Clothes shops and trade-fair stands want a window figure that catches the eye by moving. They need a life-size, headless male mannequin that gestures with its arms and turns a small head or camera on its neck. It plays stored poses from a laptop over USB, eight hours a day, indoors and dry. At rest it should pass for one of the white rigid figures beside it.

Shop staff dress it in ordinary clothes and take it apart for transport by car. An operator must be able to stop all movement at once, and nothing may start by itself when the stop is released or the power returns. Where the public can reach the figure, it may be bolted to the floor.

| Need | Target or limit |
|---|---|
| Volume | 40 a year |
| Works cost | €3,000 each at most; tooling €20,000 in all |
| Height, arms down | 1,640 ± 20 mm, level with its neighbours |
| Clothes | men's stock sizes for a 94 to 102 cm chest |
| Standing area on the floor | within 600 × 600 mm |
| Mass | 25 kg at most |
| Longest piece when taken apart | 1,200 mm |
| Arm swing | 20° back to 100° forward |
| Forearm | bends 90°, turns in and out 75° each way |
| Neck | turns 60° each way; head or camera on two M3 screws, 12 mm apart |
| Load on a level arm | 90 g in the palm and a 150 g sleeve |
| Push on a hand in any pose, as in dressing | 30 N, without tipping or damage |
| Lean on a shoulder, bolted down | 100 N |
| Supply | 7.4 V, 200 W |

## Design

**What a level arm asks**

The worst steady load is an arm held level. A life-size arm puts the elbow 280 mm and the palm 580 mm from the shoulder axis. I estimate 0.24 kg for forearm and hand, 0.36 kg for the upper arm with its drive, and 0.47 kg for the shoulder cap with another. The shoulder must hold (0.24 × 0.46 + 0.09 × 0.58 + 0.36 × 0.20 + 0.47 × 0.03) × 9.81 = 2.44 N m. The sleeve adds about 0.15 × 0.28 × 9.81 = 0.41 N m. The elbow, with half the sleeve, needs (0.24 × 0.18 + 0.09 × 0.30 + 0.075 × 0.14) × 9.81 = 0.8 N m. So does the turning axis when the bent forearm lies out to one side.

Bus servos suit 40 figures a year: motor, gears, driver and position sensor come in one case. For eight hours a day I let each hold only 30% of its stall torque. A 35 kg cm servo then holds 1.03 N m, enough for elbow and twist but not for the shoulder. Gearing it down 3:1 would give the torque, but would cut its 270° of travel to 90°, and the shoulder needs 120°. A 100 kg cm servo holds 2.94 N m directly, so that goes into the torso. The neck turns about a vertical axis and carries little torque, so an 11 kg cm servo is enough.

**Keeping the push off the servos**

A 30 N push on a hanging hand puts 30 × 0.58 = 17.4 N m across the shoulder axis. If the arm hung on the servo's spline, the servo's small output bearing would take all of it. Instead a 10 mm 42CrMo4 shaft runs in two 6900 bearings with centres 28 mm apart. Each sees 17,400 / 28 = 620 N, against a static rating of 1,270 N. The servo plugs into a horn on the shaft's rear end and passes only torque. It has no spline screw there, so four screws release it.

The twist repeats this with an 8 mm shaft and 608 bearings. Both bearing sizes are 22 mm outside, so one turned aluminium housing serves all four places. A key carries the torque to a slit hub, and a clamp screw takes out the play. The arm hangs on the twist shaft, so a clip behind the hub catches it if the clamp loosens.

At the elbow there is room for a simpler joint. The servo lies in a milled aluminium cradle. A bent 2 mm fork takes the horn on one cheek and a small idler bearing on the other. The shells are cut at 44°, so their front faces lie parallel and 17 mm apart at 88° of bend. That gives 100° of travel but leaves an open gap. A rounded bead, 4 mm wide, lines each cut.

**Skins**

Injection moulds for a torso and legs would swallow the tooling budget many times over. Two-part rotational moulds cost far less, so torso and legs are HDPE with a 4 mm wall. The muscles stand out fore and aft only, so that they leave the mould. Moulded walls scatter, so holes are drilled afterwards in a jig, and the bar that ties the two shoulder units together has 6 mm holes for its M4 screws.

The same process would make the arm shells 4 mm thick. Sintered PA12 needs no tool and can be 1.6 mm, thickened to 2.6 mm where the joints seat. At 4 mm the shells would weigh about twice as much, and the shoulder has only about 0.1 N m left once the sleeve is on. The sintered skins are painted to match the white moulded ones. So is a sintered collar round the neck servo, which would otherwise show black. It stops 8 mm below the bracket, so that a flat spanner still reaches the screws of the head or camera.

A 4 mm S355 plate behind each shoulder carries housing and servo. An aluminium ring outside spreads the bolts' force over the plastic wall.

**Standing on one ankle**

A pole up the back would show and spoil the clothes. I put a 22 × 3 mm S355 tube into the left shin, inside a steel socket bedded in foam. Bolted down, a 100 N lean at 1.43 m above the base gives 143 N m, and the figure's own weight, some 90 mm to one side of the rod, adds about 10. The tube's section modulus is 753 mm³, so it sees 203 MPa against a yield of 355. A dowel 90 mm ahead of the tube stops the figure from turning.

Free standing, the base decides. A 30 N push at shoulder height gives 30 × 1.45 = 43.5 N m, and on a raised hand 30 × 1.89 = 57 N m. A plate of 485 × 504 mm would resist only 46 N m, and a raised hand would tip the figure at 24 N. Filling the whole 600 × 600 mm would make the plate weigh 17 kg and take the figure to about 29 kg. So the base is 6 mm steel, 596 × 596 mm, with corners of 170 mm radius and four windows that bring it down to 11.7 kg. About 23.4 kg of figure on a lever of some 0.28 m resists 64 N m.

A plate that bends lets the figure lean and eats into the 7 N m left. Taken as a beam of the 356 mm of steel beside a side window, with a stiffness of 1,346 N m², it bends by 230 × 0.335² / (2 × 1,346) = 0.01 rad between the rod's flange and the far feet. Even twice that moves the 11.7 kg above it, at a height of about 1 m, by 20 mm and takes 11.7 × 9.81 × 0.02 = 2.3 N m. Two holes take M8 anchors.

**Leads and the stop**

Each shoulder needs a hard stop and a way through for leads, so one hollow lug does both. It runs in an arc slot of the shoulder plate and ends in a six-pole socket. The right elbow's lead and the neck's run outside the body instead, to plugs in the lower back. That is untidy, so both are white, and the right one must be unplugged before its arm comes off.

All seven servos at stall draw 2 × 6.2 + 4 × 3 + 2.5 = 26.9 A, or 199 W. Each has its own fuse. The stop button drops a relay that feeds the servos. The relay holds itself, and closes again only with both the start button and the controller's consent. After a start the controller ramps the joints at 60°/s, and it limits each servo to half its stall torque. None has a brake, so the arms sink when the relay drops; a resistor across the dead supply damps them.

The red button is therefore kept for emergencies. A black one beside it freezes every joint under power until start is pressed, and the controller drops the relay if one still moves. It would also hold a caught finger fast; then the red one must be pressed, and the joint opened by hand. In the 20 ms that the bus takes, a joint at 60°/s turns 0.02 rad. A level arm with its sleeve, sinking, then leaves 4.9 − 2.85 = 2.05 N m to brake 0.11 kg m², which takes 0.11 × 1.05² / (2 × 2.05) = 0.03 rad. The palm runs on by 580 × 0.05 = 29 mm.

**Building it and taking it apart**

The rod is screwed under the base and the legs drop over it. The bench-built shoulder units go in through the 166 mm waist opening, and their posts locate in the wall. The tie bar follows the same way. The board goes in through the 152 mm back hatch, which later gives access to every fuse and plug on it.

The torso drops over two studs and turns 20°, and a thumb screw locks it. Each arm is finished on the bench, plugged in, slid onto its shaft and clamped by one screw, reached through a hole in the cap's back. Dressing and transport use the same joints, and the legs lift off the rod once its thumb screw is loose.

**Against the brief**

- Volume: met by choice of process; only two pieces need moulds, and 40 a year is less than one a week from each.
- Cost and tooling: not costed; quotes for moulds, jig and parts are needed before release. Toolless arm shells, two simple moulds, hobby-size servos and the shared housing serve it.
- Height: met, 1,643 mm at the neck bracket.
- Clothes: chest about 960 mm by estimate, but about 570 mm across the shoulder caps, which is broad for that chest; to be tested with garments. If they bind, the shoulders must move inward.
- Standing area: met, 596 × 596 mm; the operator's stop box stands apart on its lead.
- Mass: about 24 kg by estimate; to be weighed.
- Longest piece: met, the legs at about 1,060 mm.
- Arm swing: met, 30° back to 120° forward.
- Forearm: the joints give 100° of bend and 90° of turn each way. The inward turn is missed with the upper arm hanging, because the bent forearm meets the torso first; the arm has to be swung forward for it. Will the buyer accept that?
- Neck: met, 70° each way, with the two M3 holes 12 mm apart.
- Level arm: to be tested; by estimate 2.85 of 2.94 N m with the sleeve, a thin margin for eight hours a day. A bellows of 33 g at the elbow uses it up, with 0.033 × 0.28 × 9.81 = 0.09 N m; a heavier one needs a stronger shoulder servo.
- 30 N push, tipping: to be tested; the estimate passes by under a tenth. With the upper arm fully lifted and the forearm upright, the palm is at 1,890 mm and the figure tips at (64 − 2.3) / 1.89 = 33 N. Legs, waist and rod give way too and take some of that thin margin. Until it is tried, such poses need the anchors. If it tips, the swing must end at the 100° asked, which lowers the palm to 1,800 mm.
- 30 N push, damage: to be tested. The push overcomes the servos. At the elbow it also loads the servo's own output bearing, with 30 × 300 / 58 = 155 N, and there is no stop but the shell edges. A metal stop between cradle and fork must be added, and a slipping clutch too if the servos' gears can't bear being driven back.
- 100 N lean: met at the rod; its weld, the anchors, shoulder, waist, foam bed and plastic shin are to be tested.
- Supply: met, about 100 W with every servo at its torque limit, half of stall.
- Stop and restart: the restart is met by the relay circuit. The stop isn't shown yet for the black button: a palm runs on by about 30 mm by estimate from the shoulder alone, and a moving elbow and the motors' own inertia add to that. It is to be measured, and the joints slowed if the buyer finds it too long. After the red button, or a fault that drops the relay, the stop is missed in part: the drives lose power at once, but raised arms still sink, damped. That stays open; it takes brakes or balance springs, which the model lacks.
- USB: socket and lead are drawn; the software that plays the poses has yet to be shown working.
- Eight hours a day: wear isn't shown; gears, position sensors and moving leads need an endurance run, to set when they are changed.
- Looks: missed close up, because of the two outside leads, the joint gaps, the gap above the neck's collar, the black neck bracket, black screw heads in arms and chest, dark cords and plugs at the lower back and a black pin that stands out of each shoulder. Tape, the two leads and collar are white. Bracket, screw heads, cords and plugs must turn white too, and the pins, which hold nothing, must go; may the gaps stay?

The elbow gap remains the weak spot. It can pinch a finger, harder near the axis, so use within the public's reach is missed: working arms must stay out of it until a white rubber bellows over each elbow keeps fingers out. It may take the elbow servo's spare 0.2 N m and the last 10° of bend.

**Still apt to pinch**

The model that follows doesn't have the bellows yet, and they hold up its release. To be worked out are folds that let the elbow bend 90° for 0.2 N m and within 33 g, and a fixing to both shells that leaves the right elbow's lead free.

design.py (build123d, millimetres) builds the pieces and their assembly, and ends with product, the parts list, where each made piece names the folder of its shop programs. Part 1 of 3:

FILE: design.py
"""Headless shop mannequin that gestures with seven servos. It faces +x, and its left is +y."""
import functools
import math
from bisect import bisect
from collections import namedtuple
from itertools import accumulate

from build123d import *


# ---- Axes and pose. Pairs are (right, left).
SIDES = (-1, 1)
SHOULDER_X, SHOULDER_Y, SHOULDER_Z = 10, 228, 1450
SPLAY = 7  # the arm hangs this far out from the plumb line
RING_DROP, UPPER_ARM, FOREARM = 113, 280, 240
PITCH, TWIST, BEND, PAN = (35, 32), (10, 53), (95, 90), 35
PITCH_RANGE, TWIST_RANGE, BEND_RANGE, PAN_RANGE = (-30, 120), (-90, 90), (0, 100), (-70, 70)

# ---- Skin
BASE_TOP, WAIST_Z, NECK_TOP, FACE_Y = 16, 1050, 1600, 187
WALL, ARM_WALL, CAP_FACE_T = 4, 1.6, 5
EDGE_R, INNER_R = 4, 2
# z, back, front, half width, x of the widest line, fullness behind and in front
TORSO_ROWS = [
    (WAIST_Z, -75, 118, 150, 22, 2.35, 2.35),
    (1090, -66, 117, 144, 26, 2.5, 2.3),
    (1140, -62, 113, 139, 26, 2.6, 2.3),
    (1200, -71, 114, 144, 22, 2.6, 2.4),
    (1270, -86, 117, 156, 16, 2.6, 2.4),
    (1330, -98, 116, 169, 10, 2.6, 2.4),
    (1375, -104, 110, 183, 9, 2.5, 2.4),
    (1420, -106, 100, 201, 10, 2.3, 2.4),
    (1460, -103, 85, 207, 11, 2.2, 2.45),
    (1488, -98, 71, 197, 9, 2.1, 2.4),
    (1508, -93, 62, 165, 0, 2.1, 2.1),
    (1530, -86, 57, 121, -14, 2.2, 2),
    (1550, -78, 57, 84, -14, 2.2, 2),
    (1572, -66, 60, 63, -4, 2, 2),
    (NECK_TOP, -62, 62, 61, 0, 2, 2)]
# front or back, y, z, half width, reach above and below, height, firmness, slant
TORSO_SWELLS = [
    (1, 74, 1345, 66, 64, 38, 13, 3, 0.15),  # breast
    (1, 34, 1245, 32, 28, 28, 2, 2, 0),  # upper belly
    (1, 34, 1190, 32, 28, 28, 2, 2, 0),  # middle belly
    (1, 0, 1105, 70, 40, 30, 4, 2, 0),  # lower belly
    (1, 0, 1140, 16, 16, 16, -3, 2, 0),  # navel
    (1, 80, 1488, 56, 14, 16, 2, 2, 0),  # collarbone
    (1, 0, 1508, 22, 24, 18, -3, 2, 0),  # throat
    (-1, 80, 1410, 52, 60, 70, 7, 2, 0),  # shoulder blade
    (-1, 0, 1300, 28, 150, 110, -4, 2, 0)]  # spine
# z, back, front, inner side, crown line, outer side, fullness, toe-out, widening to the front
LEG_ROWS = [
    (BASE_TOP, -57, 186, 63, 103, 143, 2.5, 0.19, 0.16),
    (29, -61, 192, 60, 103, 146, 2.5, 0.19, 0.16),
    (43, -61, 180, 61, 102, 143, 2.4, 0.19, 0.15),
    (58, -58, 136, 62, 97, 132, 2.3, 0.19, 0.12),
    (82, -52, 84, 58, 91, 124, 2.2, 0.16, 0.07),
    (112, -45, 52, 54, 87, 120, 2.1, 0.08, 0),
    (155, -42, 44, 52, 85, 118, 2, 0, 0),
    (225, -47, 48, 46, 85, 124, 2, 0, -0.03),
    (315, -61, 61, 33, 85, 137, 2, 0, -0.08),
    (405, -65, 76, 23, 84, 145, 2.1, 0, -0.1),
    (485, -48, 91, 26, 83, 140, 2.1, 0, -0.08),
    (545, -30, 108, 26, 82, 138, 2.2, 0, -0.05),
    (605, -24, 117, 22, 82, 142, 2.2, 0, 0),
    (690, -26, 123, 15, 84, 155, 2.1, 0, 0),
    (780, -37, 124, 11, 86, 164, 2.1, 0, 0),
    (830, -55, 120, 11, 86, 169, 2.2, 0, 0),
    (844, -61, 118, 6, 85, 170, 2.2, 0, 0),
    (852, -64, 117, -12, 84, 170, 2.2, 0, 0),
    (864, -70, 115, -54, 81, 171, 2.25, 0, 0),
    (885, -80, 112, -100, 74, 172, 2.3, 0, 0),
    (922, -90, 109, -132, 55, 172, 2.3, 0, 0),
    (965, -93, 111, -150, 24, 169, 2.3, 0, 0),
    (1010, -85, 116, -156, 4, 160, 2.3, 0, 0),
    (WAIST_Z, -75, 118, -150, 0, 150, 2.35, 0, 0)]
LEG_SWELLS = [
    (-1, 72, 940, 62, 58, 62, 22, 2.4, 0),  # buttock
    (1, 0, 890, 32, 48, 30, 19, 2.4, 0),  # crotch
    (1, 82, 575, 30, 32, 30, 7, 2, 0),  # kneecap
    (1, 84, 962, 42, 26, 30, -4, 2, 0.8)]  # groin
STRIDE, STRIDE_TOP, STRIDE_BOTTOM = 21, 780, 520  # the right leg stands this far forward, the left as far back
# Left arm, hanging: z, back, front, inner side, outer side, fullness
RING_R, RING_GAP, SHOULDER_GAP = 43, 10, 6
CAP_END, ARM_TOP = RING_GAP / 2 - RING_DROP, UPPER_ARM - RING_DROP - RING_GAP / 2
CAP_ROWS = [(CAP_END, -RING_R, RING_R, -RING_R, RING_R, 2), (-92, -RING_R, RING_R, -RING_R, RING_R, 2), (-60, -45, 45, -58, 44, 2.1), (-22, -48, 48, -76, 42, 2.2),
            (10, -48, 47, -84, 35, 2.3), (30, -42, 41, -84, 16, 2.3), (43, -31, 30, -80, -14, 2.1), (53, -18, 17, -76, -44, 2)]
UPPER_ROWS = [(-10, -37, 37, -37, 37, 2.3), (40, -40, 38, -38, 38, 2.3), (85, -43, 41, -41, 41, 2.1), (122, -RING_R, RING_R, -RING_R, RING_R, 2), (ARM_TOP, -RING_R, RING_R, -RING_R, RING_R, 2)]
FORE_ROWS = [(-FOREARM, -20, 23, -19, 19, 2.2), (-200, -23, 26, -21, 21, 2.2), (-145, -28, 33, -27, 27, 2.1), (-80, -34, 40, -35, 35, 2.2), (-30, -37, 42, -37, 37, 2.3), (26, -38, 42, -37, 37, 2.3)]
PALM_ROWS = [(-99, -33, 13, 12, 24, 2.4), (-93, -39, 20, 8, 28, 2.7), (-78, -37, 22, 1, 26, 2.8), (-54, -28, 24, -12, 21, 2.6), (-30, -18, 22, -16, 17, 2.3), (-14, -17, 21, -16, 16, 2.2), (0, -18, 21, -17, 17, 2.2)]
# knuckle, radius, lean toward the little finger, and (length, curl) of each bone
FINGERS = [((13, 16, -84), 8, 17, ((38, 8), (22, 48), (17, 74))),
           ((-2.5, 17, -84), 8, 20, ((41, 10), (24, 52), (18, 78))),
           ((-17.5, 16, -81), 7.5, 20, ((40, 12), (23, 50), (17, 74))),
           ((-29, 13, -72), 7, 18, ((25, 30), (16, 80), (14, 112))),
           ((8, -2, -36), 9.5, 2, ((30, 26), (22, 14), (18, 8)))]  # thumb
CUFF_L, CUFF_T, SEAM_W, SEAM_DEPTH = 34, 1.2, 1.2, 0.8  # the band at the wrist; the seam at each finger's middle joint
# A pin stands out of each shoulder: where it starts inside the cap, its way and its length
CROWN_PINS, CROWN_PIN_D, CROWN_PIN_IN = (((-5, 10, 12), (0.4, 0.25, 0.9), 24), ((0, -10, 12), (0.95, 0.1, 0.3), 36)), 3, 8
MITRE, MITRE_GAP, MITRE_PLAY = 44, 8.5, 2  # the elbow cuts: angle, distance from the axis, gap behind the straight arm
BEAD_W, BEAD_H, BEAD_R = 4, 4, 1.5  # a rounded bead inside each cut leaves no edge that could cut a finger

# ---- Servos, from the underside of the lugs: case from, to, width, depth; lug thickness, pitch of its holes across
STANDARD = (-10, 30, 20, 27.65, 3, 10)  # standard servo, 40 x 20 x 40.45, holes 49 x 10
LARGE = (-16, 49, 30, 35.2, 4, 17)  # 1/5 scale servo, 65 x 30 x 48, holes 74 x 17
CASE_TOP, LUG_HOLE_OUT, LUG_LENGTH = 12.8, 4.5, 7.25
BOOT_W, BOOT_L = 6, 1.5  # where the lead leaves the case
Horn = namedtuple("Horn", "top d t pcd boss socket spline teeth tooth")  # a disc horn with four M3, and the spline that it fits
HORN = Horn(top=20, d=20, t=2.5, pcd=14, boss=9, socket=3.5, spline=5.9, teeth=25, tooth=0.3)  # 25T, of the standard servo
LARGE_HORN = Horn(top=22.5, d=28, t=3, pcd=20, boss=12, socket=5.5, spline=7.6, teeth=18, tooth=0.45)  # 18T, of the 1/5 scale servo
HORN_FLOOR = 1.5
M3_CLEAR, M4_CLEAR, M6_CLEAR, M3_SINK, M4_SINK, M6_SINK = 3.4, 4.5, 6.6, 6.8, 9, 13.5
M3_INSERT, M4_INSERT, M3_CLINCH, M4_CLINCH, M4_POST_D = 4, 5, 4.2, 5.4, 7.1
M3_NUT, M3_NUT_H, NUT_POCKET = 5.5, 2.4, 1.2
PILOT_29, PILOT_35 = 2.3, 2.8  # for thread-forming screws

# ---- Bearing unit of shoulder and twist, along its shaft from the underside of the housing's flange
# The bearings lie 28 apart or more: 30 N on a hanging hand puts 620 N on a 6900 (C0 1270 N) and 480 N on a 608 (C0 1370 N).
Unit = namedtuple("Unit", "bore width ring collar head key key_depth keyway counterbore horn")  # ring: outside of the inner ring; keyway: its depth in the hub; counterbore: for the horn's M3 screws
SHOULDER_UNIT = Unit(bore=10, width=6, ring=13.8, collar=13, head=32, key=3, key_depth=1.8, keyway=1.4, counterbore=6.5, horn=LARGE_HORN)  # bearings 6900, key DIN 6885 3x3, counterbore DIN 974
TWIST_UNIT = Unit(bore=8, width=7, ring=12.5, collar=11.5, head=24, key=2, key_depth=1.2, keyway=1, counterbore=5.9, horn=HORN)  # bearings 608, key DIN 6885 2x2, the widest counterbore that passes the journal
BEARING_D, SEAT_W, PRESS, JOURNAL_OVER, NOSE_UNDER = 22, 7, 0.02, 0.005, 0.03  # seats are N7 and k5
HOUSING_D, HOUSING_END, FLANGE_D, FLANGE_T, FLANGE_PCD, LIP_D = 25, -33, 39, 3, 33.2, 19
FRONT_LIP, REAR_LIP = FLANGE_T - SEAT_W, HOUSING_END + SEAT_W
SPACER_L, SPACER_PLAY, BAND_D, BAND_W = FRONT_LIP - REAR_LIP, 0.5, LIP_D - 0.4, 4
SHAFT_END, HEAD_T, KEY_Z, KEY_L = 33, 7, 20, 16
HEAD_FRONT, HEAD_FLOOR = HOUSING_END - 1, HOUSING_END - 4
HEAD_BACK = HEAD_FRONT - HEAD_T
HORN_FACE, END_FLOAT = HEAD_BACK + 1, 0.5  # the servo's spline plugs into the horn, and stops this far short of its floor
SHOULDER_LUGS, TWIST_LUGS = (HORN_FACE - unit.horn.top - END_FLOAT for unit in (SHOULDER_UNIT, TWIST_UNIT))
HUB_FACE, HUB_T, HUB_D, HUB_PCD, HUB_BOSS_D, HUB_END = WALL + SHOULDER_GAP, 4, 41, 32, 24, 30
SLIT_W, PINCH_X, PINCH_Z, PINCH_SEAT, KEY_HOLE = 1.5, -8, 23, 4, 8  # the hub's clamp, and the hole in the cap for its screw and hexagon key
CLIP_GROOVE, CLIP_D, CLIP_T = 6, 12, 0.7  # E-clip DIN 6799
SNOUT_W, SNOUT_ARC, SLOT_W, OVERTRAVEL = 9, 10, 10, 2  # the cable snout is also the stop; its arc is degrees to each side
SNOUT_BORE, BORE_ARC = 6.6, 6  # passes a servo plug beside a lead
LEAD_IN, EDGE_BREAK = 0.5, 0.3
HORN_PLAY, SPLINE_SCREW_ROOM, M4_COUNTERBORE = 0.1, 6.5, 7.5

# ---- Shoulder
PLATE_T, SHEET_T, SHOULDER_HOLE, SHOULDER_HOLE_AT = 4, 2, 64, (-3.5, -4)
PLATE_Y = FACE_Y - WALL
PLATE_TOP, PLATE_BOTTOM, PLATE_REAR = 38.5, -61, -38
PLATE_BOLTS = [(17, 31), (-21, 31), (22, -43), (-22, -43)]
PLATE_POST, DOWEL_HOLE = PLATE_T + WALL - 1, M4_POST_D + 0.1  # the bolts' clinch posts are dowels in the wall, and end short of the ring that clamps it
CLAMP_RING_AT, CLAMP_RING_W, CLAMP_RING_H, CLAMP_RING_R = (-3, -10), 90, 102, 40
SHOULDER_SLOT_R, SHOULDER_SNOUT = 26, -175
SNOUT_TIP = PLATE_Y - PLATE_T - 0.5 - SHOULDER_Y  # y in the left cap
PLUG_L, PLUG_W, PLUG_T, PLUG_IN = 14, 8, 5.4, 6  # 2 x 3 poles at 2.54; its socket sits in the snout's tip, and comes out through the plate's slot with the arm
SOCKET_TAIL, SHROUD_L, SHROUD_WALL, TAIL_PLAY, TAIL_BORE, TAIL_ARC = 10, 8, 1.1, 0.15, 4, 3
WEB_TOP, WEB_BOTTOM, WEB_END_Y = -2, -32, 59
EAR_START, EAR_TILT, EAR_BEND, EAR_SIDE, EAR_W, EAR_HOLE, EAR_POST = 36.2, 5.5, 62, -20, 18, 17, 8
STANDOFF_L = -SHOULDER_LUGS - LARGE[4] - PLATE_T
TIE_L, TIE_LEG, TIE_T, TIE_SCREW_Y, TIE_SCREW_Z = 144, 30, 3, 65, (-9, -23)
TIE_HOLE = 6  # wide holes take up the scatter of the torso's wall
STRAP_Y, STRAP_Z, STRAP_W, STRAP_T = 105, -25, 2.5, 1  # cable tie through the web
TIE_X = SHOULDER_X + PLATE_REAR - 2 * PLATE_T
TRAY_W, TRAY_SCREW_Y, TRAY_SCREW_Z = 106, 30, 1437
BOARD_W, BOARD_H, BOARD_T, BOARD_R, BOARD_Z, BOARD_EDGE, BOARD_POST = 104, 104, 2, 3, 1415, 5, 8  # tray and board pass the hatch, and lie wholly within it
# Middles of the board's plugs. The servos' row runs from the left shoulder over the neck to the right shoulder.
SERVO_PLUGS = dict(zip(("left shoulder", "left twist", "left elbow", "neck", "right elbow", "right twist", "right shoulder"), ((12 * k, 41) for k in range(-3, 4))))
POWER_PLUG, POWER_PITCH, POWER_PLUG_H, STOP_PLUG, USB_PLUG = (36, -38), 7.2, 28, (-3, -47), (-25, -51)  # XT60, 28 high when mated
BOARD_HOLES = [(i * (BOARD_W / 2 - BOARD_EDGE), j * (BOARD_H / 2 - BOARD_EDGE)) for i in SIDES for j in SIDES]

# ---- Twist and elbow
TWIST_Z = -RING_DROP + HUB_FACE / 2
MOUTH_WALL, CAP_BAND, ARM_BAND = 2.6, 33, 39  # the shells are thicker where they take the bulkheads
SEAT_R, RIM_T, STOP_T, TWIST_SLOT_R = RING_R - MOUTH_WALL - 0.2, 2, 4, 30
DECK_T, EAR_DEPTH, CAP_EAR_W = 6, 8.5, 15
SLEEVE_D, SLEEVE_END, RIB_T, BOX_ARC, BOX_WALL, POWDER_HOLE = 32, -44, 3, 66, 2, 10  # the stop slot cuts the deck, so a closed box before it carries the housing; its arc is degrees to each side
HUB_DECK_T, HUB_PAD_T, HUB_RIBS, HUB_RIB_H = 4, 7, (0, 65, 130), 9  # of the upper arm's bulkhead; its ribs are degrees to each side
CAP_SCREWS = [(0, -24), (90, -80), (180, -80), (-45, -80)]  # angle from the front, z
ARMPIT_SINK = 2  # the last of them lies where the cap swells, and is sunk to reach as far as the others
STAY_X, STAY_W, STAY_GAP = STANDARD[1] + LUG_LENGTH + 0.4, 27, STANDARD[2] + 1  # a channel round the servo's far lug
ARM_SCREWS = [(11, 129), (130, 129), (-130, 129)]
FORK_IN, FORK_R, FORK_BASE, FORK_SCREW, FORK_SLOT, FORK_MOUTH = 28, 12.5, -42, 17, 5.9, 10  # the slot slides over the head of the spline screw
ELBOW_LUGS = HORN.top - FORK_IN
IDLER_BORE, IDLER_D, IDLER_W, IDLER_FLANGE, IDLER_FLOAT = 4, 11, 4, 12.5, 1  # F694, free to slide on its shoulder screw
IDLER_PRESS = 0.01  # the small idler bearing takes a lighter press
IDLER_Y = FORK_IN - 1
CRADLE_REAR, CRADLE_WEB, CRADLE_FRONT, CRADLE_TOP, CRADLE_PAD_T, CRADLE_PAD_W, CRADLE_R, ARM_DECK_T = -9, 10.5, 14.5, 54, 5, 40, 4.5, 4
CRADLE_LEG, CRADLE_LEG_T, CRADLE_LEG_W, LUG_BLOCK_T, LUG_BLOCK_W = IDLER_Y - IDLER_FLOAT, 5, 18, 8, 8.5
CRADLE_SCREWS = [(x, side * 15) for x in (-4.5, 6.5) for side in SIDES]
PEG_D, PEG_IN_ARM, PEG_IN_HAND, WRIST_SCREW = 8, 29, 22, (-90, 22 - FOREARM)
WRIST_HOLE_L = 30  # the cross screw's hole runs out through the far wall of the peg's socket
LEAD_D, LEAD_HOLE, LEAD_HOLE_Z, GROMMET_LIP = 2.6, 10, 7, 1.5

# ---- Neck
NECK_PLATE_D, NECK_PCD, NECK_HOLE, SADDLE_H = 114, 94, 68, 8
SADDLE_L, SADDLE_W, SADDLE_SCREW, NECK_LEAD_Z = 68, 30, 30, 1580
COLLAR_H, COLLAR_T, COLLAR_HOLE = 20, 2, 84
NECK_LUGS = NECK_TOP + SHEET_T + SADDLE_H
BRACKET_FRONT, BRACKET_REAR, BRACKET_W, CHEEK_L, CHEEK_H, BRACKET_END_H = 42, -46, 22, 25, 20, 11
HEAD_HOLES = (23, 35)

# ---- Back, waist and stand
HATCH_Z, HATCH_HOLE, PORT_Z, PORT_HOLE, COVER_LAP, COVER_T = BOARD_Z, 152, 1140, 86, 15, 3
PORT_X = -80
STOP_AT, POWER_AT, USB_AT, LEAD_SOCKET = (12, 24, 16), (0, -22, 21), (-14, 23, 12), 12  # y, z, hole
LEAD_PORTS = [(side * 27, -3, LEAD_SOCKET) for side in SIDES]  # for the two leads that run outside: the right elbow's and the neck's
POWER_PLUG_L, USB_PLUG_L, STOP_PLUG_L, LEAD_PLUG_L = 52, 28, 36, 30
STOP_BOX_AT, STOP_BOX_L, STOP_BOX_W, STOP_BOX_H, BUTTON_PITCH = (-473, 10), 150, 64, 48, 45
WAIST_X, WAIST_HOLE, DISC_T, STUD_Y, LOCK_TURN = 22, 166, 4, 58, 20
LOCK_X, LOCK_GAP, LOCK_Z, LOCK_W, LOCK_TOP, LOCK_HOLE = -56, 2, 16, 20, 24, 5.3  # the disc's lug, and the lock plate's tab before it
LOCK_PROUD = 1.3  # the lock screw's shoulder meets the sloping back with its lower rim
DISC_SCREWS = [(i * 64, j * 28) for i in SIDES for j in SIDES]
DISC_TAPS = [(0, STUD_Y), (0, -STUD_Y)]
LOCK_PLATE_L, LOCK_PLATE_W, LOCK_PLATE_T = 224, 72, 3
LOCK_PLATE_SCREWS = [(i * 20, j * 99) for i in SIDES for j in SIDES]
STUD_NECK, STUD_NECK_L, STUD_HEAD, STUD_HEAD_T, STUD_BORE = 9, LOCK_PLATE_T + 0.2, 17, 3.8, 4.3
STUD_LAND, STUD_RAMP = 11, 1  # the ramp under the head draws the lock plate down if the torso's floor comes out up to 1 too thick
BASE_FRONT, BASE_REAR, BASE_W, BASE_T = 323, -273, 596, 6
BASE_R, BASE_CHAMFER, FOOT_D, FOOT_H = 170, 0.5, 20, BASE_TOP - BASE_T
BASE_WINDOWS, WINDOW_R = [(-161, 0, 134, 210), (251, 0, 50, 210), (25, 213, 240, 90), (25, -213, 240, 90)], 15  # x, y, length, width; they save 3.8 kg
ANCHOR_D, ANCHOR_X = 9, (-70, 150)  # two M8 hold the base down where the public can reach the figure
ANCHOR_SPACER_D, ANCHOR_SPACER_H = 20, FOOT_H - 1  # each anchor clamps the base on a spacer, which clears the floor while the figure stands free
ANCHOR_SPIGOT_D, ANCHOR_SPIGOT_L, ANCHOR_PLAY = 12, 4, 0.4  # the spacer's spigot centres it in the base
CORD_TIE_X, CORD_TIE_SPAN, CORD_TIE_W, CORD_D = -253, 20, 4.8, 8  # the cords are tied to the base, so that a snag pulls at floor level
TOE_PIN_X, TOE_PIN_D, TOE_PIN_L = 90, 8, 12  # a dowel under the left foot keeps the figure from turning on its rod
ROD_AT, ROD_D, ROD_WALL, ROD_L = (-20, 87), 22, 3, 250
ROD_FLANGE_D, ROD_FLANGE_T, ROD_PLAY, ROD_WELD = 80, 6, 0.3, 3  # welded to the rod's foot, and screwed under the base
ROD_FOOT = ROD_WELD - BASE_T - ROD_FLANGE_T  # the tube ends inside the flange, which leaves room for the lower weld
ROD_HOLE, ROD_SCREWS = ROD_D + 2 * ROD_WELD + 4, [(i * 26, j * 15) for i in SIDES for j in SIDES]  # the sole plate covers them
GROOVE_D, GROOVE_W, CLAMP_L = 20, 5.5, 45
SOCKET_D, SOCKET_WALL, SOCKET_L, CLAMP_Z, SOLE_T, TOE_OUT = 30, 3.8, 260, 235, 3, 9
SOLE_HOLE, TOE_HOLE, FOAM_TOP = 35, 10, 215
SOLE_SCREWS = [(-28, -2), (30, 14), (30, -10), (120, 0)]
TAPE_T, TAPE_W = 0.25, 18


# ---- Lofted skins

def between(rows, z):
    """The row at z, on curves that pass through the given rows and never overshoot them."""
    k = min(max(sum(r[0] <= z for r in rows) - 1, 0), len(rows) - 2)
    rate = lambda j: [(v - u) / (rows[j + 1][0] - rows[j][0]) for u, v in zip(rows[j], rows[j + 1])]
    slope = lambda j: [2 * p * q / (p + q) if p * q > 0 else 0 for p, q in zip(rate(max(j - 1, 0)), rate(min(j, len(rows) - 2)))]
    h = rows[k + 1][0] - rows[k][0]
    t = (z - rows[k][0]) / h
    return [(1 + 2 * t) * (1 - t) ** 2 * a + t * (1 - t) ** 2 * h * p + t * t * (3 - 2 * t) * b + t * t * (t - 1) * h * q for a, b, p, q in zip(rows[k], rows[k + 1], slope(k), slope(k + 1))]


def blend(rows, step):
    """Faired rows at even steps along the surface."""
    rise = (rows[-1][0] - rows[0][0]) / 600
    fine = [between(rows, rows[0][0] + rise * k) for k in range(601)]
    run = [0, *accumulate(math.hypot(rise, 0.7 * max(abs(v - u) for u, v in zip(a[1:5], b[1:5]))) for a, b in zip(fine, fine[1:]))]
    count = round(run[-1] / step)
    spots = [(bisect(run, s := run[-1] * k / count) - 1, s) for k in range(1, count)]
    out = [fine[0], *(between(rows, fine[i][0] + rise * (s - run[i]) / (run[i + 1] - run[i])) for i, s in spots), fine[-1]]
    return [out[0], *([(a + 4 * b + c) / 6 for a, b, c in zip(*three)] for three in zip(out, out[1:], out[2:])), out[-1]]


def oval(count, back, front, inner=0):
    """Points round a unit section. Fullness 2 is an ellipse; inner adds to it on the -y side."""
    for k in range(count):
        u, v = -math.cos(2 * math.pi * k / count), -math.sin(2 * math.pi * k / count)
        n = (back + front) / 2 + (front - back) / 2 * u + inner * min(v, 0) ** 2
        r = (abs(u) ** n + abs(v) ** n) ** (-1 / n)
        yield u * r, v * r


def relief(swells, u, y, z):
    """Muscles stand out along x only, so that they leave the mould."""
    lift = 0
    for side, yc, zc, wide, above, below, high, firm, slant in swells:
        for hand in SIDES if yc else (1,):
            dy = hand * y - yc
            dz = z - zc - slant * dy
            lift += side * high * math.sin(math.pi / 2 * max(side * u, 0)) ** 2 * math.exp(-math.hypot(dy / wide, dz / (above if dz > 0 else below)) ** firm)
    return lift


def run_out(net, low=5, high=5):
    """Further sections past the ends, which are cut off again."""
    on = lambda end, near, k: [p + Vector((p.X - q.X) * s, (p.Y - q.Y) * s, (p.Z - q.Z) * k) for p, q in zip(end, near) for s in [2 * (1 - 0.6 ** k)]]
    return [*(on(net[0], net[1], k) for k in range(low, 0, -1)), *net, *(on(net[-1], net[-2], k) for k in range(1, high + 1))]


def torso_net():
    net = []
    for z, back, front, half, widest, n_back, n_front in blend(TORSO_ROWS, 12):
        mid = (back + front) / 2
        net.append([Vector(mid + (front - mid) * u + (widest - mid) * (1 - u * u) + relief(TORSO_SWELLS, u, half * v, z), half * v, z) for u, v in oval(56, n_back, n_front)])
    return run_out(net)


def leg_net(stride):
    net = []
    for z, back, front, inner, crown, outer, n, skew, egg in blend(LEG_ROWS, 11):
        t, ring = min(max((STRIDE_TOP - z) / (STRIDE_TOP - STRIDE_BOTTOM), 0), 1), []
        for u, v in oval(44, n, n, max(2 * crown - inner - outer, 0) / 14):
            y = crown + (outer - crown) * v * (1 + egg * u) + (inner + outer - 2 * crown) * min(v, 0) ** 2 + skew * (front - back) / 2 * u
            ring.append(Vector((back + front) / 2 + (front - back) / 2 * u + relief(LEG_SWELLS, u, y, z) + stride * t * t * (3 - 2 * t), y, z))
        net.append(ring)
    return run_out(net)


def limb_net(rows, step):
    return [[Vector((back + front) / 2 + (front - back) / 2 * u, (inner + outer) / 2 + (outer - inner) / 2 * v, z) for u, v in oval(24, n, n)] for z, back, front, inner, outer, n in blend(rows, step)]


def inset(net, wall):
    """The same sections, one wall further in."""
    out = []
    for i, ring in enumerate(net):
        below, above = net[max(i - 1, 0)], net[min(i + 1, len(net) - 1)]
        normals = [(ring[(k + 1) % len(ring)] - ring[k - 1]).cross(above[k] - below[k]).normalized() for k in range(len(ring))]
        if i in (0, len(net) - 1):
            normals = [Vector(n.X, n.Y, 0) / (1 - n.Z ** 2) for n in normals]
        out.append([p - n * wall for p, n in zip(ring, normals)])
    return out


def section(ring, seam):
    ring, half = ring[seam:] + ring[:seam], len(ring) // 2
    way = lambda k: (ring[k + 1] - ring[k - 1]) * (2 / 3) - (ring[k + 2] - ring[k - 2]) / 12
    steps = list(range(half + 1))
    return Wire([Edge.make_spline(ring[:half + 1], [way(0), way(half)], parameters=steps, scale=False),
                 Edge.make_spline(ring[half:] + ring[:1], [way(half), way(0)], parameters=steps, scale=False)])


def skin(net, wall=0, seam=0):
    return Solid.make_loft([section(ring, seam) for ring in (inset(net, wall) if wall else net)])


def slab(x=(-400, 400), y=(-400, 400), z=(-400, 1700)):
    return Solid.make_box(x[1] - x[0], y[1] - y[0], z[1] - z[0], Plane((x[0], y[0], z[0])))


def rod(d, z0, z1, at=Location()):
    return at * Solid.make_cylinder(d / 2, z1 - z0, Plane.XY.offset(z0))


def facing(origin, way):
    """A place whose z points that way."""
    return Location(Plane(origin, z_dir=way))


def polar(r, angle, z=0):
    return Vector(r * math.cos(math.radians(angle)), r * math.sin(math.radians(angle)), z)


def circle_of(pcd, z=0, start=0, count=4):
    return [Pos(polar(pcd / 2, start + 360 * k / count, z)) for k in range(count)]


def strike(body, origin, way):
    """Where a line from inside leaves the body."""
    origin, way = Vector(origin), Vector(way).normalized()
    return max((p for p, _ in body.find_intersection_points(Axis(origin, way))), key=lambda p: (p - origin).dot(way))


def handed(part, side):
    return part if side > 0 else part.mirror(Plane.XZ)


@functools.cache
def torso_body(wall=0):
    body = (skin(torso_net(), wall, -10) & slab(y=(wall - FACE_Y, FACE_Y - wall), z=(WAIST_Z + wall, NECK_TOP - wall))).solid()
    rims = [e for f in body.faces().filter_by(GeomType.PLANE) if f.center().Z > SHOULDER_Z - 50 for e in f.edges()]
    return body.fillet(INNER_R, body.faces().filter_by(Plane.XY).edges()) if wall else body.fillet(EDGE_R, rims)


@functools.cache
def leg_body(side, wall, top=WAIST_Z):
    """The left sole stands on the sole plate, so it is cut that much higher. The waist keeps a square edge, to lie flush with the torso."""
    leg = (skin(leg_net(-side * STRIDE), wall, 2) & slab(z=(BASE_TOP + wall + SOLE_T * (side > 0), top - wall))).solid()
    ends = leg.faces().filter_by(GeomType.PLANE).sort_by(Axis.Z)
    return leg.fillet(INNER_R, ends.edges()) if wall else leg.fillet(EDGE_R, ends[0].edges())


@functools.cache
def legs_body(wall=0):
    right, left = (handed((leg_body(side, wall) & slab(y=(0, 400))).solid(), side) for side in SIDES)
    return right.fuse(left, tol=0.01).solid()


@functools.cache
def cap_body(wall=0):
    flat = FACE_Y + SHOULDER_GAP - SHOULDER_Y
    tube = skin(run_out(limb_net(CAP_ROWS, 7), 4, 0), wall, 9) & slab(z=(CAP_END - wall, 60))
    return ((Rot(SPLAY, 0, 0) * tube) & slab(y=(flat + wall * 1.5, 100))).solid()


@functools.cache
def upper_body(wall=0):
    return (skin(run_out(limb_net(UPPER_ROWS, 12), 3, 3), wall, 3) & slab(z=(-20, ARM_TOP + wall))).solid()


@functools.cache
def fore_body(wall=0):
    net = run_out(limb_net(FORE_ROWS, 14), 3, 3)
    tube = (skin(net, wall, 3) & slab(z=(-FOREARM + 2 * wall, 30 + wall))).solid()
    return tube if wall else tube.fuse(skin(net, -CUFF_T, 5) & slab(z=(-FOREARM, CUFF_L - FOREARM))).solid()


@functools.cache
def palm_body(wall=0):
    return (skin(run_out(limb_net(PALM_ROWS, 5), 0, 4), wall, 3) & slab(z=(-88, -PEG_IN_HAND - 4) if wall else (-120, 0))).solid()


def finger(knuckle, r, lean, bones):
    """A loft along the bones, a little thicker at each joint, with a seam at the first and a round tip."""
    joints = [Vector(knuckle)]
    for length, curl in bones:
        joints.append(joints[-1] + Vector(0, 0, -length).rotate(Axis.X, -curl).rotate(Axis.Y, lean))
    path = Edge.make_spline(joints)
    across, tip = Vector(1, 0, 0).rotate(Axis.Y, lean), 0.82 * r
    ring = lambda s, radius: Wire.make_circle(radius, Plane(path.position_at(s / path.length), x_dir=across, z_dir=path.tangent_at(s / path.length)))
    shank = path.length - tip
    swell = lambda s: sum(0.5 * math.exp(-((s - at) / 6) ** 2) for at in list(accumulate(b[0] for b in bones))[:2])
    rings = [ring(shank * k / 16, r + (tip - r) * k / 16 + swell(shank * k / 16)) for k in range(17)]
    rings += [ring(shank + tip * math.sin(math.radians(a)), tip * math.cos(math.radians(a))) for a in (28, 52, 74)]
    s = bones[0][0] / path.length
    seam = facing(path.position_at(s), path.tangent_at(s))
    return (Solid.make_loft(rings) - (rod(3 * r, 0, SEAM_W, seam) - rod(2 * (r + (tip - r) * s - SEAM_DEPTH), 0, SEAM_W, seam))).solid()


def patch(body, outline, gap, thickness):
    """A layer that lies on the body, under a flat outline that hovers over it."""
    way = outline.normal_at()
    top = max((body & Solid.extrude(outline, way * -60)).faces().filter_by(GeomType.BSPLINE), key=lambda f: f.area)
    return Solid.extrude(Pos(way * gap) * top, way * thickness)


# ---- Places

FLIP = Rot(180, 0, 0)


def pose(angles, side):
    return angles[side > 0]


def cap_at(side):
    return Pos(SHOULDER_X, side * SHOULDER_Y, SHOULDER_Z) * Rot(0, -pose(PITCH, side), 0)


def arm_at(side):
    return cap_at(side) * Rot(side * SPLAY, 0, 0)


def upper_at(side):
    return arm_at(side) * Pos(0, 0, -UPPER_ARM) * Rot(0, 0, -side * pose(TWIST, side))


def fore_at(side):
    return upper_at(side) * Rot(0, -pose(BEND, side), 0)


def hand_at(side):
    return fore_at(side) * Pos(0, 0, -FOREARM)


def plate_at(side):
    return Pos(SHOULDER_X, side * PLATE_Y, SHOULDER_Z)


def shoulder_at(side):
    return plate_at(side) * Location(Plane((0, 0, 0), x_dir=(0, 0, -1), z_dir=(0, side, 0)))


def shoulder_hub_in_cap(side):
    """Turned so that the head of the clamp screw looks to the rear on both sides."""
    return Location(Plane((0, side * (PLATE_Y - SHOULDER_Y), 0), x_dir=(0, 0, -side), z_dir=(0, side, 0)))


def socket_in_cap(side):
    """At the snout's tip, with z toward the torso and x away from the shoulder's axis."""
    out = polar(1, SHOULDER_SNOUT)
    return Location(Plane((SHOULDER_SLOT_R * out.X, side * SNOUT_TIP, SHOULDER_SLOT_R * out.Y), x_dir=(out.X, 0, out.Y), z_dir=(0, -side, 0)))


def twist_at(side):
    return arm_at(side) * Pos(0, 0, TWIST_Z) * FLIP


def on_plate(x, z, side, depth=0):
    """A place on the shoulder plate's outer face, with z outward."""
    return facing((x, side * -depth, z), (0, side, 0))


def idler_at(y):
    return facing((0, y, 0), (0, 1, 0))


def lug_holes(servo, z=0):
    return [Pos(x, side * servo[5] / 2, z) for x in (servo[0] - LUG_HOLE_OUT, servo[1] + LUG_HOLE_OUT) for side in SIDES]


def radial_seats(body, screws, tilt=Location()):
    """Spot faces for screws that point at the limb's axis, with z outward."""
    seats = []
    for angle, z in screws:
        centre, way = (tilt * Pos(0, 0, z)).position, (tilt * Pos(polar(1, angle))).position
        seats.append(facing(strike(body, centre, way) - way * 0.4, way))
    return seats


def seat_on(place, side):
    return facing(Vector(place.position.X, side * place.position.Y, place.position.Z), Vector((way := Plane(place).z_dir).X, side * way.Y, way.Z))


@functools.cache
def cap_seats():
    *seats, armpit = radial_seats(cap_body(), CAP_SCREWS, Rot(SPLAY, 0, 0))
    return [*seats, armpit * Pos(0, 0, -ARMPIT_SINK)]


@functools.cache
def arm_seats():
    return radial_seats(upper_body(), ARM_SCREWS)


@functools.cache
def wrist_seat():
    return radial_seats(fore_body(), [WRIST_SCREW])[0]


@functools.cache
def crown_seat(side):
    start, way, _ = pose(CROWN_PINS, side)
    return seat_on(facing(strike(cap_body(), start, way), way), side)


@functools.cache
def lock_seat():
    return facing(strike(torso_body(), (0, 0, WAIST_Z + LOCK_Z), (-1, 0, 0)), (-1, 0, 0))


@functools.cache
def neck_eye():
    return facing(strike(torso_body(), (0, 0, NECK_LEAD_Z), (0, 1, 0)), (0, 1, 0.15))


@functools.cache
def elbow_eye():
    return facing(strike(fore_body(), (0, 0, LEAD_HOLE_Z), (-1, 0, 0)), (-1, 0, 0))


def cover_seats(z, hole, count):
    """Screws of a cover on the back: places on the torso's skin, with z rearward."""
    spots = [polar((hole + COVER_LAP) / 2, 90 + 180 / count + 360 * k / count) for k in range(count)]
    return [facing(strike(torso_body(), (0, p.X, z + p.Y), (-1, 0, 0)), (-1, 0, 0)) for p in spots]


@functools.cache
def hatch_seats():
    return cover_seats(HATCH_Z, HATCH_HOLE, 4)


@functools.cache
def port_seats():
    return cover_seats(PORT_Z, PORT_HOLE, 3)


def port_at(port, depth=0):
    return facing((PORT_X + depth, port[0], PORT_Z + port[1]), (-1, 0, 0))


def flange(root, width, angle, length, t):
    """A bend of inside radius t and its leg. root: on the inside face where the bend starts, x onward, z toward the bend's centre.
    Gives the metal, and the same kind of place where the leg starts."""
    bend = Solid.revolve(Face.make_rect(width, t, Plane((0, 0, -t / 2), x_dir=(0, 1, 0), z_dir=(1, 0, 0))), angle, Axis((0, 0, t), (0, -1, 0)))
    leg = Pos(0, 0, t) * Rot(0, -angle, 0) * Pos(0, 0, -t)
    return [root * bend, root * leg * slab((0, length), (-width / 2, width / 2), (-t, 0))], root * leg


def root_at(origin, onward, inward):
    return Location(Plane(origin, x_dir=onward, z_dir=inward))


def ear_root():
    along, across = polar(1, EAR_TILT), polar(1, EAR_TILT + 90)
    p = along * EAR_START + across * EAR_SIDE
    return root_at((p.X, -PLATE_T, p.Y), (along.X, 0, along.Y), (0, -1, 0))


def ear_post():
    """On the ear's inside face, with z toward the chest."""
    return flange(ear_root(), EAR_W, EAR_BEND, 1, PLATE_T)[1] * Pos(EAR_HOLE, 0, 0) * FLIP


@functools.cache
def chest_seat():
    post = Plane(plate_at(1) * ear_post())
    return facing(strike(torso_body(), post.origin, post.z_dir), post.z_dir)


SOLE_AT = Pos(*ROD_AT, BASE_TOP) * Rot(0, 0, TOE_OUT)
TOE_PIN_AT = tuple((SOLE_AT * Pos(TOE_PIN_X, 0)).position)[:2]
WAIST_AT = Pos(WAIST_X, 0, WAIST_Z)
LUG_HOLE = facing((LOCK_X - DISC_T, 0, LOCK_Z), (-1, 0, 0))
TAB_HOLE = facing((LOCK_X + LOCK_GAP, 0, LOCK_Z - WALL), (-1, 0, 0))
NECK_HOLE_X = (STANDARD[0] + STANDARD[1]) / 2
NECK_SERVO = Pos(0, 0, NECK_LUGS)
ELBOW_SERVO = Location(Plane((0, ELBOW_LUGS, 0), x_dir=(0, 0, 1), z_dir=(0, -1, 0)))
SHOULDER_SERVO, TWIST_SERVO = Pos(0, 0, SHOULDER_LUGS), Pos(0, 0, TWIST_LUGS)
PINCH_AT = facing((PINCH_X, PINCH_SEAT, PINCH_Z), (0, 1, 0))
TRAY_AT = Location(Plane((TIE_X - TIE_T, 0, 0), x_dir=(0, -1, 0), z_dir=(-1, 0, 0)))
BOARD_AT = TRAY_AT * Pos(0, BOARD_Z, BOARD_POST)
TIE_HOLES = [(side * TIE_SCREW_Y, SHOULDER_Z + z) for side in SIDES for z in TIE_SCREW_Z]


# ---- Stand

def rod_screws(z):
    return [Pos(0, 0, z - BASE_TOP) * SOLE_AT * Pos(*p) for p in ROD_SCREWS]


def feet():
    """One at each end of each rounded corner, flush with the rim."""
    corners = ((BASE_FRONT - BASE_R, 0), (BASE_REAR + BASE_R, 180))
    left = [Vector(x, BASE_W / 2 - BASE_R) + polar(BASE_R - FOOT_D / 2, angle) for x, end in corners for angle in (end, 90)]
    return [Pos(p.X, side * p.Y, FOOT_H) for p in left for side in SIDES]


def make_base_plate():
    with BuildPart() as base:
        with BuildSketch():
            with Locations(((BASE_FRONT + BASE_REAR) / 2, 0)):
                RectangleRounded(BASE_FRONT - BASE_REAR, BASE_W, BASE_R)
            for x, y, length, width in BASE_WINDOWS:
                with Locations((x, y)):
                    RectangleRounded(length, width, WINDOW_R, mode=Mode.SUBTRACT)
            with Locations(ROD_AT):
                Circle(ROD_HOLE / 2, mode=Mode.SUBTRACT)  # clears the rod's weld
            with Locations(TOE_PIN_AT):
                Circle(TOE_PIN_D / 2, mode=Mode.SUBTRACT)  # reamed for the dowel
            with Locations(*((x, 0) for x in ANCHOR_X)):
                Circle((ANCHOR_SPIGOT_D + ANCHOR_PLAY) / 2, mode=Mode.SUBTRACT)  # for the anchors' spacers
            with Locations((CORD_TIE_X, 0)), GridLocations(0, CORD_TIE_SPAN + CORD_D, 1, 2):
                RectangleRounded(CORD_D, CORD_D, 1, mode=Mode.SUBTRACT)  # for the cord tie
        extrude(amount=BASE_T)
        chamfer(base.faces().sort_by(Axis.Z)[-1].outer_wire().edges(), BASE_CHAMFER)  # the cords lie over this edge
        with Locations(*rod_screws(BASE_T)):
            CounterSinkHole(M6_CLEAR / 2, M6_SINK / 2, counter_sink_angle=90)
    return base.part


def make_stand_rod():
    with BuildPart() as bar:
        with BuildSketch(Plane.XY.offset(ROD_FOOT)):
            Circle(ROD_D / 2)
        extrude(amount=ROD_L - ROD_FOOT)
        chamfer(bar.edges().sort_by(Axis.Z)[-1], 2 * LEAD_IN)
        Hole(ROD_D / 2 - ROD_WALL)
        with BuildSketch(Plane.XZ):  # groove for the thumb screw
            with Locations((GROOVE_D / 2, CLAMP_Z - BASE_TOP)):
                Rectangle(ROD_D, GROOVE_W, align=(Align.MIN, Align.CENTER))
        revolve(axis=Axis.Z, mode=Mode.SUBTRACT)
    return bar.part


def make_rod_flange():
    with BuildPart() as plate:
        with BuildSketch():
            Circle(ROD_FLANGE_D / 2)
            Circle((ROD_D + ROD_PLAY) / 2, mode=Mode.SUBTRACT)
            with Locations(*ROD_SCREWS):
                Circle(6 / 2, mode=Mode.SUBTRACT)  # M6
        extrude(amount=ROD_FLANGE_T)
    return plate.part


def make_leg_socket():
    with BuildPart() as tube:
        with BuildSketch():
            Circle(SOCKET_D / 2)
            Circle(SOCKET_D / 2 - SOCKET_WALL, mode=Mode.SUBTRACT)
        extrude(amount=SOCKET_L)
        with Locations(facing((-SOCKET_D / 2, 0, CLAMP_Z - BASE_TOP), (-1, 0, 0))):
            Hole(5 / 2, 2 * SOCKET_WALL)  # M5, for the thumb screw
    return tube.part


def make_sole_plate():
    with BuildPart() as plate:
        with BuildSketch():
            with Locations((44, 0)):
                SlotOverall(176, 46)
            Circle(SOCKET_D / 2 + 0.15, mode=Mode.SUBTRACT)
            with Locations((TOE_PIN_X, 0)):
                SlotOverall(TOE_HOLE, TOE_PIN_D + 0.3, mode=Mode.SUBTRACT)
        extrude(amount=SOLE_T)
        with Locations(*(Pos(*p) * FLIP for p in SOLE_SCREWS)):
            CounterSinkHole(M3_CLEAR / 2, M3_SINK / 2, counter_sink_angle=90)
    return plate.part


# ---- Body. Holes are (place on the skin with z outward, diameter, depth); all are cut in a jig after moulding.

def legs_holes():
    sole = SOLE_AT * Pos(0, 0, SOLE_T)
    clamp = strike(legs_body(), (*ROD_AT, CLAMP_Z), (-1, 0, 0))
    return [(sole * FLIP, SOLE_HOLE, 8), (sole * Pos(TOE_PIN_X, 0) * FLIP, TOE_HOLE, 8), *((sole * Pos(*p) * FLIP, M3_INSERT, 8) for p in SOLE_SCREWS), (facing(clamp, (-1, 0, 0)), 5.5, 8),
            (WAIST_AT, 80, 8), *((WAIST_AT * Pos(*p), M4_INSERT, 8) for p in DISC_SCREWS), *((WAIST_AT * Pos(0, s * STUD_Y), 6, 8) for s in SIDES)]


def make_legs():
    with BuildPart() as legs:
        add(legs_body())
        add(legs_body(WALL), mode=Mode.SUBTRACT)
        add([rod(d, -depth, 3, at) for at, d, depth in legs_holes()], mode=Mode.SUBTRACT)
    return legs.part


def make_ankle_foam():
    """Poured into the left foot and shin, where it beds the socket."""
    with BuildPart() as foam:
        add(leg_body(1, WALL + 0.1, FOAM_TOP))
        add([rod(SOCKET_D, 0, SOCKET_L, SOLE_AT), *(rod(M3_INSERT, 0, SOLE_T + WALL + 2, SOLE_AT * Pos(*p)) for p in SOLE_SCREWS)], mode=Mode.SUBTRACT)
    return foam.part


def torso_holes():
    holes = [(Pos(NECK_HOLE_X, 0, NECK_TOP), NECK_HOLE, 8), *((p, M3_INSERT, 8) for p in circle_of(NECK_PCD, NECK_TOP, 45)), (neck_eye(), LEAD_HOLE, 8)]
    for side in SIDES:
        holes += [(plate_at(side) * on_plate(x, z, side, -WALL), d, 6) for x, z, d in [(*SHOULDER_HOLE_AT, SHOULDER_HOLE), *((*p, DOWEL_HOLE) for p in PLATE_BOLTS)]]
        holes += [(seat_on(chest_seat(), side), M4_CLEAR, 7)]
    holes += [(facing((-116, 0, HATCH_Z), (-1, 0, 0)), HATCH_HOLE, 40), (facing((-76, 0, PORT_Z), (-1, 0, 0)), PORT_HOLE, 28)]
    holes += [(p, M3_INSERT, 9) for p in hatch_seats() + port_seats()]
    return holes + [(WAIST_AT * FLIP, WAIST_HOLE, 5), (lock_seat(), 7, 8)]


FLOOR_SCREWS = [WAIST_AT * Pos(*p) * FLIP for p in LOCK_PLATE_SCREWS]


def make_torso():
    with BuildPart() as torso:
        add(torso_body())
        add(torso_body(WALL), mode=Mode.SUBTRACT)
        add([rod(d, -depth, 3, at) for at, d, depth in torso_holes()], mode=Mode.SUBTRACT)
        with Locations(*FLOOR_SCREWS):
            CounterSinkHole(M4_CLEAR / 2, M4_SINK / 2, WALL + 1, counter_sink_angle=90)
    return torso.part


def make_waist_disc():
    root = LOCK_X + DISC_T
    with BuildPart() as disc:
        with BuildSketch():
            Circle(WAIST_HOLE / 2 - 0.4)
            with Locations(*DISC_SCREWS):
                Circle(M4_CLEAR / 2, mode=Mode.SUBTRACT)
            with Locations(*DISC_TAPS):
                Circle(4 / 2, mode=Mode.SUBTRACT)  # M4
            with Locations((20, 0)):
                SlotOverall(96, 56, rotation=90, mode=Mode.SUBTRACT)
            with Locations((root + DISC_T, 0)):  # relief on both sides of the lug
                Rectangle(WAIST_HOLE, LOCK_W + 2 * DISC_T, align=(Align.MAX, Align.CENTER), mode=Mode.SUBTRACT)
                Rectangle(DISC_T, LOCK_W, align=(Align.MAX, Align.CENTER))
        extrude(amount=DISC_T)
        add(flange(root_at((root, 0, DISC_T), (-1, 0, 0), (0, 0, 1)), LOCK_W, 90, LOCK_TOP - 2 * DISC_T, DISC_T)[0])
        with Locations(LUG_HOLE):
            Hole(5 / 2, DISC_T + 1)  # M5, for the lock screw
    return disc.part


def make_waist_stud():
    with BuildPart() as stud:
        with BuildSketch():
            Circle(STUD_NECK / 2)
        extrude(amount=STUD_NECK_L)
        with BuildSketch(Plane.XY.offset(STUD_NECK_L)):
            Circle(STUD_HEAD / 2)
        extrude(amount=STUD_HEAD_T)
        chamfer(stud.edges().sort_by(Axis.Z)[-1], LEAD_IN)
        with BuildSketch(Plane.XZ):
            Polygon((STUD_LAND / 2, STUD_NECK_L), (STUD_HEAD / 2, STUD_NECK_L), (STUD_HEAD / 2, STUD_NECK_L + STUD_RAMP), align=None)
        revolve(axis=Axis.Z, mode=Mode.SUBTRACT)
        Hole(STUD_BORE / 2)
    return stud.part


def make_lock_plate():
    t = LOCK_PLATE_T
    root = LOCK_X + LOCK_GAP + 2 * t
    with BuildPart() as plate:
        with BuildSketch():
            RectangleRounded(LOCK_PLATE_W, LOCK_PLATE_L, 16)
            for angle in (90, 270):  # keyholes
                SlotArc(Edge.make_circle(STUD_Y, start_angle=angle - LOCK_TURN, end_angle=angle), STUD_NECK + 0.4, mode=Mode.SUBTRACT)
                with Locations(polar(STUD_Y, angle - LOCK_TURN)):
                    Circle(STUD_HEAD / 2 + 0.5, mode=Mode.SUBTRACT)
            with Locations(*LOCK_PLATE_SCREWS):
                Circle(M4_CLINCH / 2, mode=Mode.SUBTRACT)
            Rectangle(-root, LOCK_W, align=(Align.MAX, Align.CENTER))
        extrude(amount=t)
        add(flange(root_at((root, 0, t), (-1, 0, 0), (0, 0, 1)), LOCK_W, 90, LOCK_TOP - WALL - 2 * t, t)[0])
        with Locations(TAB_HOLE):
            Hole(LOCK_HOLE / 2, t + 1)  # the tip of the lock screw enters here
    return plate.part


def back_layer(z, d, gap, thickness):
    return patch(torso_body(), Face(Wire.make_circle(d / 2, Plane((between(TORSO_ROWS, z)[1] - 15, 0, z), z_dir=(-1, 0, 0)))), gap, thickness)

def make_back_hatch():
    at = facing((0, 0, HATCH_Z), (-1, 0, 0))
    with BuildPart() as hatch:
        add(back_layer(HATCH_Z, HATCH_HOLE + 2 * COVER_LAP, 0.05, COVER_T))
        add(back_layer(HATCH_Z, HATCH_HOLE - 1, -WALL, WALL + 1) - rod(HATCH_HOLE - 5, 0, 150, at))  # spigot
        add([rod(9, 2, COVER_T + 1.5, p) for p in hatch_seats()])
        add([rod(M3_CLEAR, -3, 9, p) for p in hatch_seats()], mode=Mode.SUBTRACT)
        with BuildSketch(Plane.YZ):  # vents
            with Locations((0, HATCH_Z)), GridLocations(0, 12, 1, 5):
                SlotOverall(70, 4)
        extrude(amount=-150, mode=Mode.SUBTRACT)
    return hatch.part


def make_port_plate():
    at = facing((0, 0, PORT_Z), (-1, 0, 0))
    with BuildPart() as plate:
        add(back_layer(PORT_Z, PORT_HOLE + 2 * COVER_LAP, 0.05, 30) & slab(x=(PORT_X, 0)))
        add(rod(PORT_HOLE - 1, 55, -PORT_X - 1, at))  # spigot
        add(rod(PORT_HOLE - 6, 0, -PORT_X - COVER_T, at), mode=Mode.SUBTRACT)
        add([rod(port[2] + 0.3, -5, 1, port_at(port)) for port in (STOP_AT, POWER_AT, USB_AT, *LEAD_PORTS)], mode=Mode.SUBTRACT)
        add([rod(M3_CLEAR, -3, 30, p) for p in port_seats()] + [rod(8, COVER_T + 1.5, 30, p) for p in port_seats()], mode=Mode.SUBTRACT)
    return plate.part


# ---- Neck

SADDLE_SCREWS = [(NECK_HOLE_X + side * SADDLE_SCREW, 0) for side in SIDES]


def servo_window(play=0.4):
    """For the standard servo's case, with a notch that passes its boot and the lead folded beside it."""
    near, far, wide = STANDARD[:3]
    with BuildSketch() as window:
        with Locations(((near + far) / 2, 0)):
            Rectangle(far - near + 2 * play, wide + 2 * play)
        with Locations((near, 0)):
            Rectangle(2 * (BOOT_L + play), BOOT_W + 2 * play)
            SlotOverall(2 * (BOOT_L + LEAD_D + 2 * play), LEAD_D + 2 * play)
    return window.sketch


def make_neck_plate():
    with BuildPart() as plate:
        with BuildSketch():
            Circle(NECK_PLATE_D / 2)
            add(servo_window(0.6), mode=Mode.SUBTRACT)
            with Locations(*circle_of(NECK_PCD, 0, 45), *SADDLE_SCREWS):
                Circle(M3_CLEAR / 2, mode=Mode.SUBTRACT)
        extrude(amount=SHEET_T)
    return plate.part


def make_neck_saddle():
    with BuildPart() as saddle:
        with BuildSketch():
            with Locations((NECK_HOLE_X, 0)):
                RectangleRounded(SADDLE_L, SADDLE_W, 3)
            add(servo_window(), mode=Mode.SUBTRACT)
            with Locations(*lug_holes(STANDARD), *SADDLE_SCREWS):
                Circle(PILOT_29 / 2, mode=Mode.SUBTRACT)
        extrude(amount=SADDLE_H)
    return saddle.part


def make_neck_collar():
    """Hides the servo, under the neck plate's screws. It stops short of the bracket, so that a flat spanner reaches the screws of the head or camera."""
    with BuildPart() as collar:
        with BuildSketch():
            Circle(NECK_PLATE_D / 2)
            Circle(COLLAR_HOLE / 2, mode=Mode.SUBTRACT)
            with Locations((NECK_HOLE_X, 0)):
                Rectangle(SADDLE_L + 2, SADDLE_W + 2, mode=Mode.SUBTRACT)
            with Locations(*circle_of(NECK_PCD, 0, 45)):
                Circle(M3_CLEAR / 2, mode=Mode.SUBTRACT)
        extrude(amount=COLLAR_T)
        with BuildSketch():
            Circle(NECK_PLATE_D / 2)
            Circle(NECK_PLATE_D / 2 - COLLAR_T, mode=Mode.SUBTRACT)
        extrude(amount=COLLAR_H)
    return collar.part


def make_neck_bracket():
    cheek_x = BRACKET_REAR + 3 + CHEEK_L / 2
    with BuildPart() as bracket:
        with BuildSketch():
            with Locations(((BRACKET_FRONT + BRACKET_REAR) / 2, 0)):
                Rectangle(BRACKET_FRONT - BRACKET_REAR, BRACKET_W)
            fillet(vertices().group_by(Axis.X)[-1], 6)
            Circle(SPLINE_SCREW_ROOM / 2, mode=Mode.SUBTRACT)
            with PolarLocations(HORN.pcd / 2, 4):
                Circle(M3_CLEAR / 2, mode=Mode.SUBTRACT)
            with Locations(*((x, 0) for x in HEAD_HOLES)):
                Circle(M3_CLEAR / 2, mode=Mode.SUBTRACT)  # for a head or camera
        extrude(amount=SHEET_T)
        for side in SIDES:
            add(flange(root_at((cheek_x, side * BRACKET_W / 2, 0), (0, side, 0), (0, 0, -1)), CHEEK_L, 90, CHEEK_H - 2 * SHEET_T, SHEET_T)[0])
        add(flange(root_at((BRACKET_REAR, 0, SHEET_T), (-1, 0, 0), (0, 0, 1)), BRACKET_W, 90, BRACKET_END_H - SHEET_T, SHEET_T)[0])
    return bracket.part


# ---- Shoulder

def arc_slot(r, low, high, past, width):
    with BuildSketch() as slot:
        SlotArc(Edge.make_circle(r, start_angle=low - past, end_angle=high + past), width)
    return slot.sketch


def stop_slot(r, low, high):
    return arc_slot(r, low, high, SNOUT_ARC + OVERTRAVEL, SLOT_W)


def snout(plane, r, angle, length, bore=(BORE_ARC, SNOUT_BORE)):
    """The stop that runs in the slot, and the leads' way through it."""
    return [Solid.extrude((plane * arc_slot(r, angle, angle, arc, width)).face(), plane.z_dir * length) for arc, width in ((SNOUT_ARC, SNOUT_W), bore)]


def servo_posts():
    return [(p.position.Y, -p.position.X) for p in lug_holes(LARGE)]


def web_root():
    return root_at((PLATE_REAR, -PLATE_T, (WEB_TOP + WEB_BOTTOM) / 2), (-1, 0, 0), (0, -1, 0))


def web_holes():
    return [facing((PLATE_REAR - 2 * PLATE_T, TIE_SCREW_Y - PLATE_Y, z), (-1, 0, 0)) for z in TIE_SCREW_Z]


@functools.cache
def make_left_shoulder_plate():
    edge = lambda s: polar(EAR_START, EAR_TILT) + polar(s, EAR_TILT + 90)
    corners = [edge(EAR_SIDE - EAR_W / 2 - 3), edge(18), (21, PLATE_TOP), (-25, PLATE_TOP), (PLATE_REAR, 23), (PLATE_REAR, -42), (-15, PLATE_BOTTOM), (15, PLATE_BOTTOM), (31, -48)]
    with BuildPart() as plate:
        with BuildSketch(Plane.XZ):
            Polygon(*corners, align=None)
            fillet(vertices(), 5)
            Circle(HOUSING_D / 2 + 0.1, mode=Mode.SUBTRACT)
            add(stop_slot(SHOULDER_SLOT_R, *(SHOULDER_SNOUT + a for a in PITCH_RANGE)), mode=Mode.SUBTRACT)
            with Locations(*circle_of(FLANGE_PCD, 0, 45)):
                Circle(3 / 2, mode=Mode.SUBTRACT)  # M3
            with Locations(*PLATE_BOLTS):
                Circle(M4_POST_D / 2, mode=Mode.SUBTRACT)
        extrude(amount=PLATE_T)
        add(flange(web_root(), WEB_TOP - WEB_BOTTOM, 90, PLATE_Y - WEB_END_Y - 2 * PLATE_T, PLATE_T)[0])
        add(flange(ear_root(), EAR_W, EAR_BEND, EAR_HOLE + 8, PLATE_T)[0])
        with Locations(ear_post() * FLIP):
            Hole(M4_POST_D / 2, PLATE_T + 1)
        with Locations(*web_holes()):
            Hole(M4_CLINCH / 2, PLATE_T + 1)
        with Locations(facing((PLATE_REAR - 2 * PLATE_T, STRAP_Y - PLATE_Y, STRAP_Z), (-1, 0, 0))):
            Hole(5 / 2, PLATE_T + 1)
        with Locations(*(on_plate(x, z, 1) for x, z in servo_posts())):
            CounterSinkHole(M4_CLEAR / 2, M4_SINK / 2, PLATE_T + 1, counter_sink_angle=90)
    return plate.part


def make_right_shoulder_plate():
    with BuildPart() as right:
        mirror(make_left_shoulder_plate(), about=Plane.XZ)
    return right.part


def make_clamp_ring():
    """Lies on the shoulder's outer face, and spreads the four bolts' force over the plastic wall."""
    with BuildPart() as ring:
        with BuildSketch(Plane.XZ):
            with Locations(CLAMP_RING_AT):
                RectangleRounded(CLAMP_RING_W, CLAMP_RING_H, CLAMP_RING_R)
            with Locations(SHOULDER_HOLE_AT):
                Circle(SHOULDER_HOLE / 2, mode=Mode.SUBTRACT)
            with Locations(*PLATE_BOLTS):
                Circle(M4_CLEAR / 2, mode=Mode.SUBTRACT)
        extrude(amount=SHEET_T / 2, both=True)
    return ring.part


TIE_CORNER = Vector(TIE_X - TIE_T, 0, SHOULDER_Z + WEB_TOP + TIE_T)


def tie_holes():
    """y, z and diameter, from the angle's corner; the tray's two take clinch nuts."""
    return [(y, z - TIE_CORNER.Z, TIE_HOLE) for y, z in TIE_HOLES] + [(side * TRAY_SCREW_Y, TRAY_SCREW_Z - TIE_CORNER.Z, M4_CLINCH) for side in SIDES]
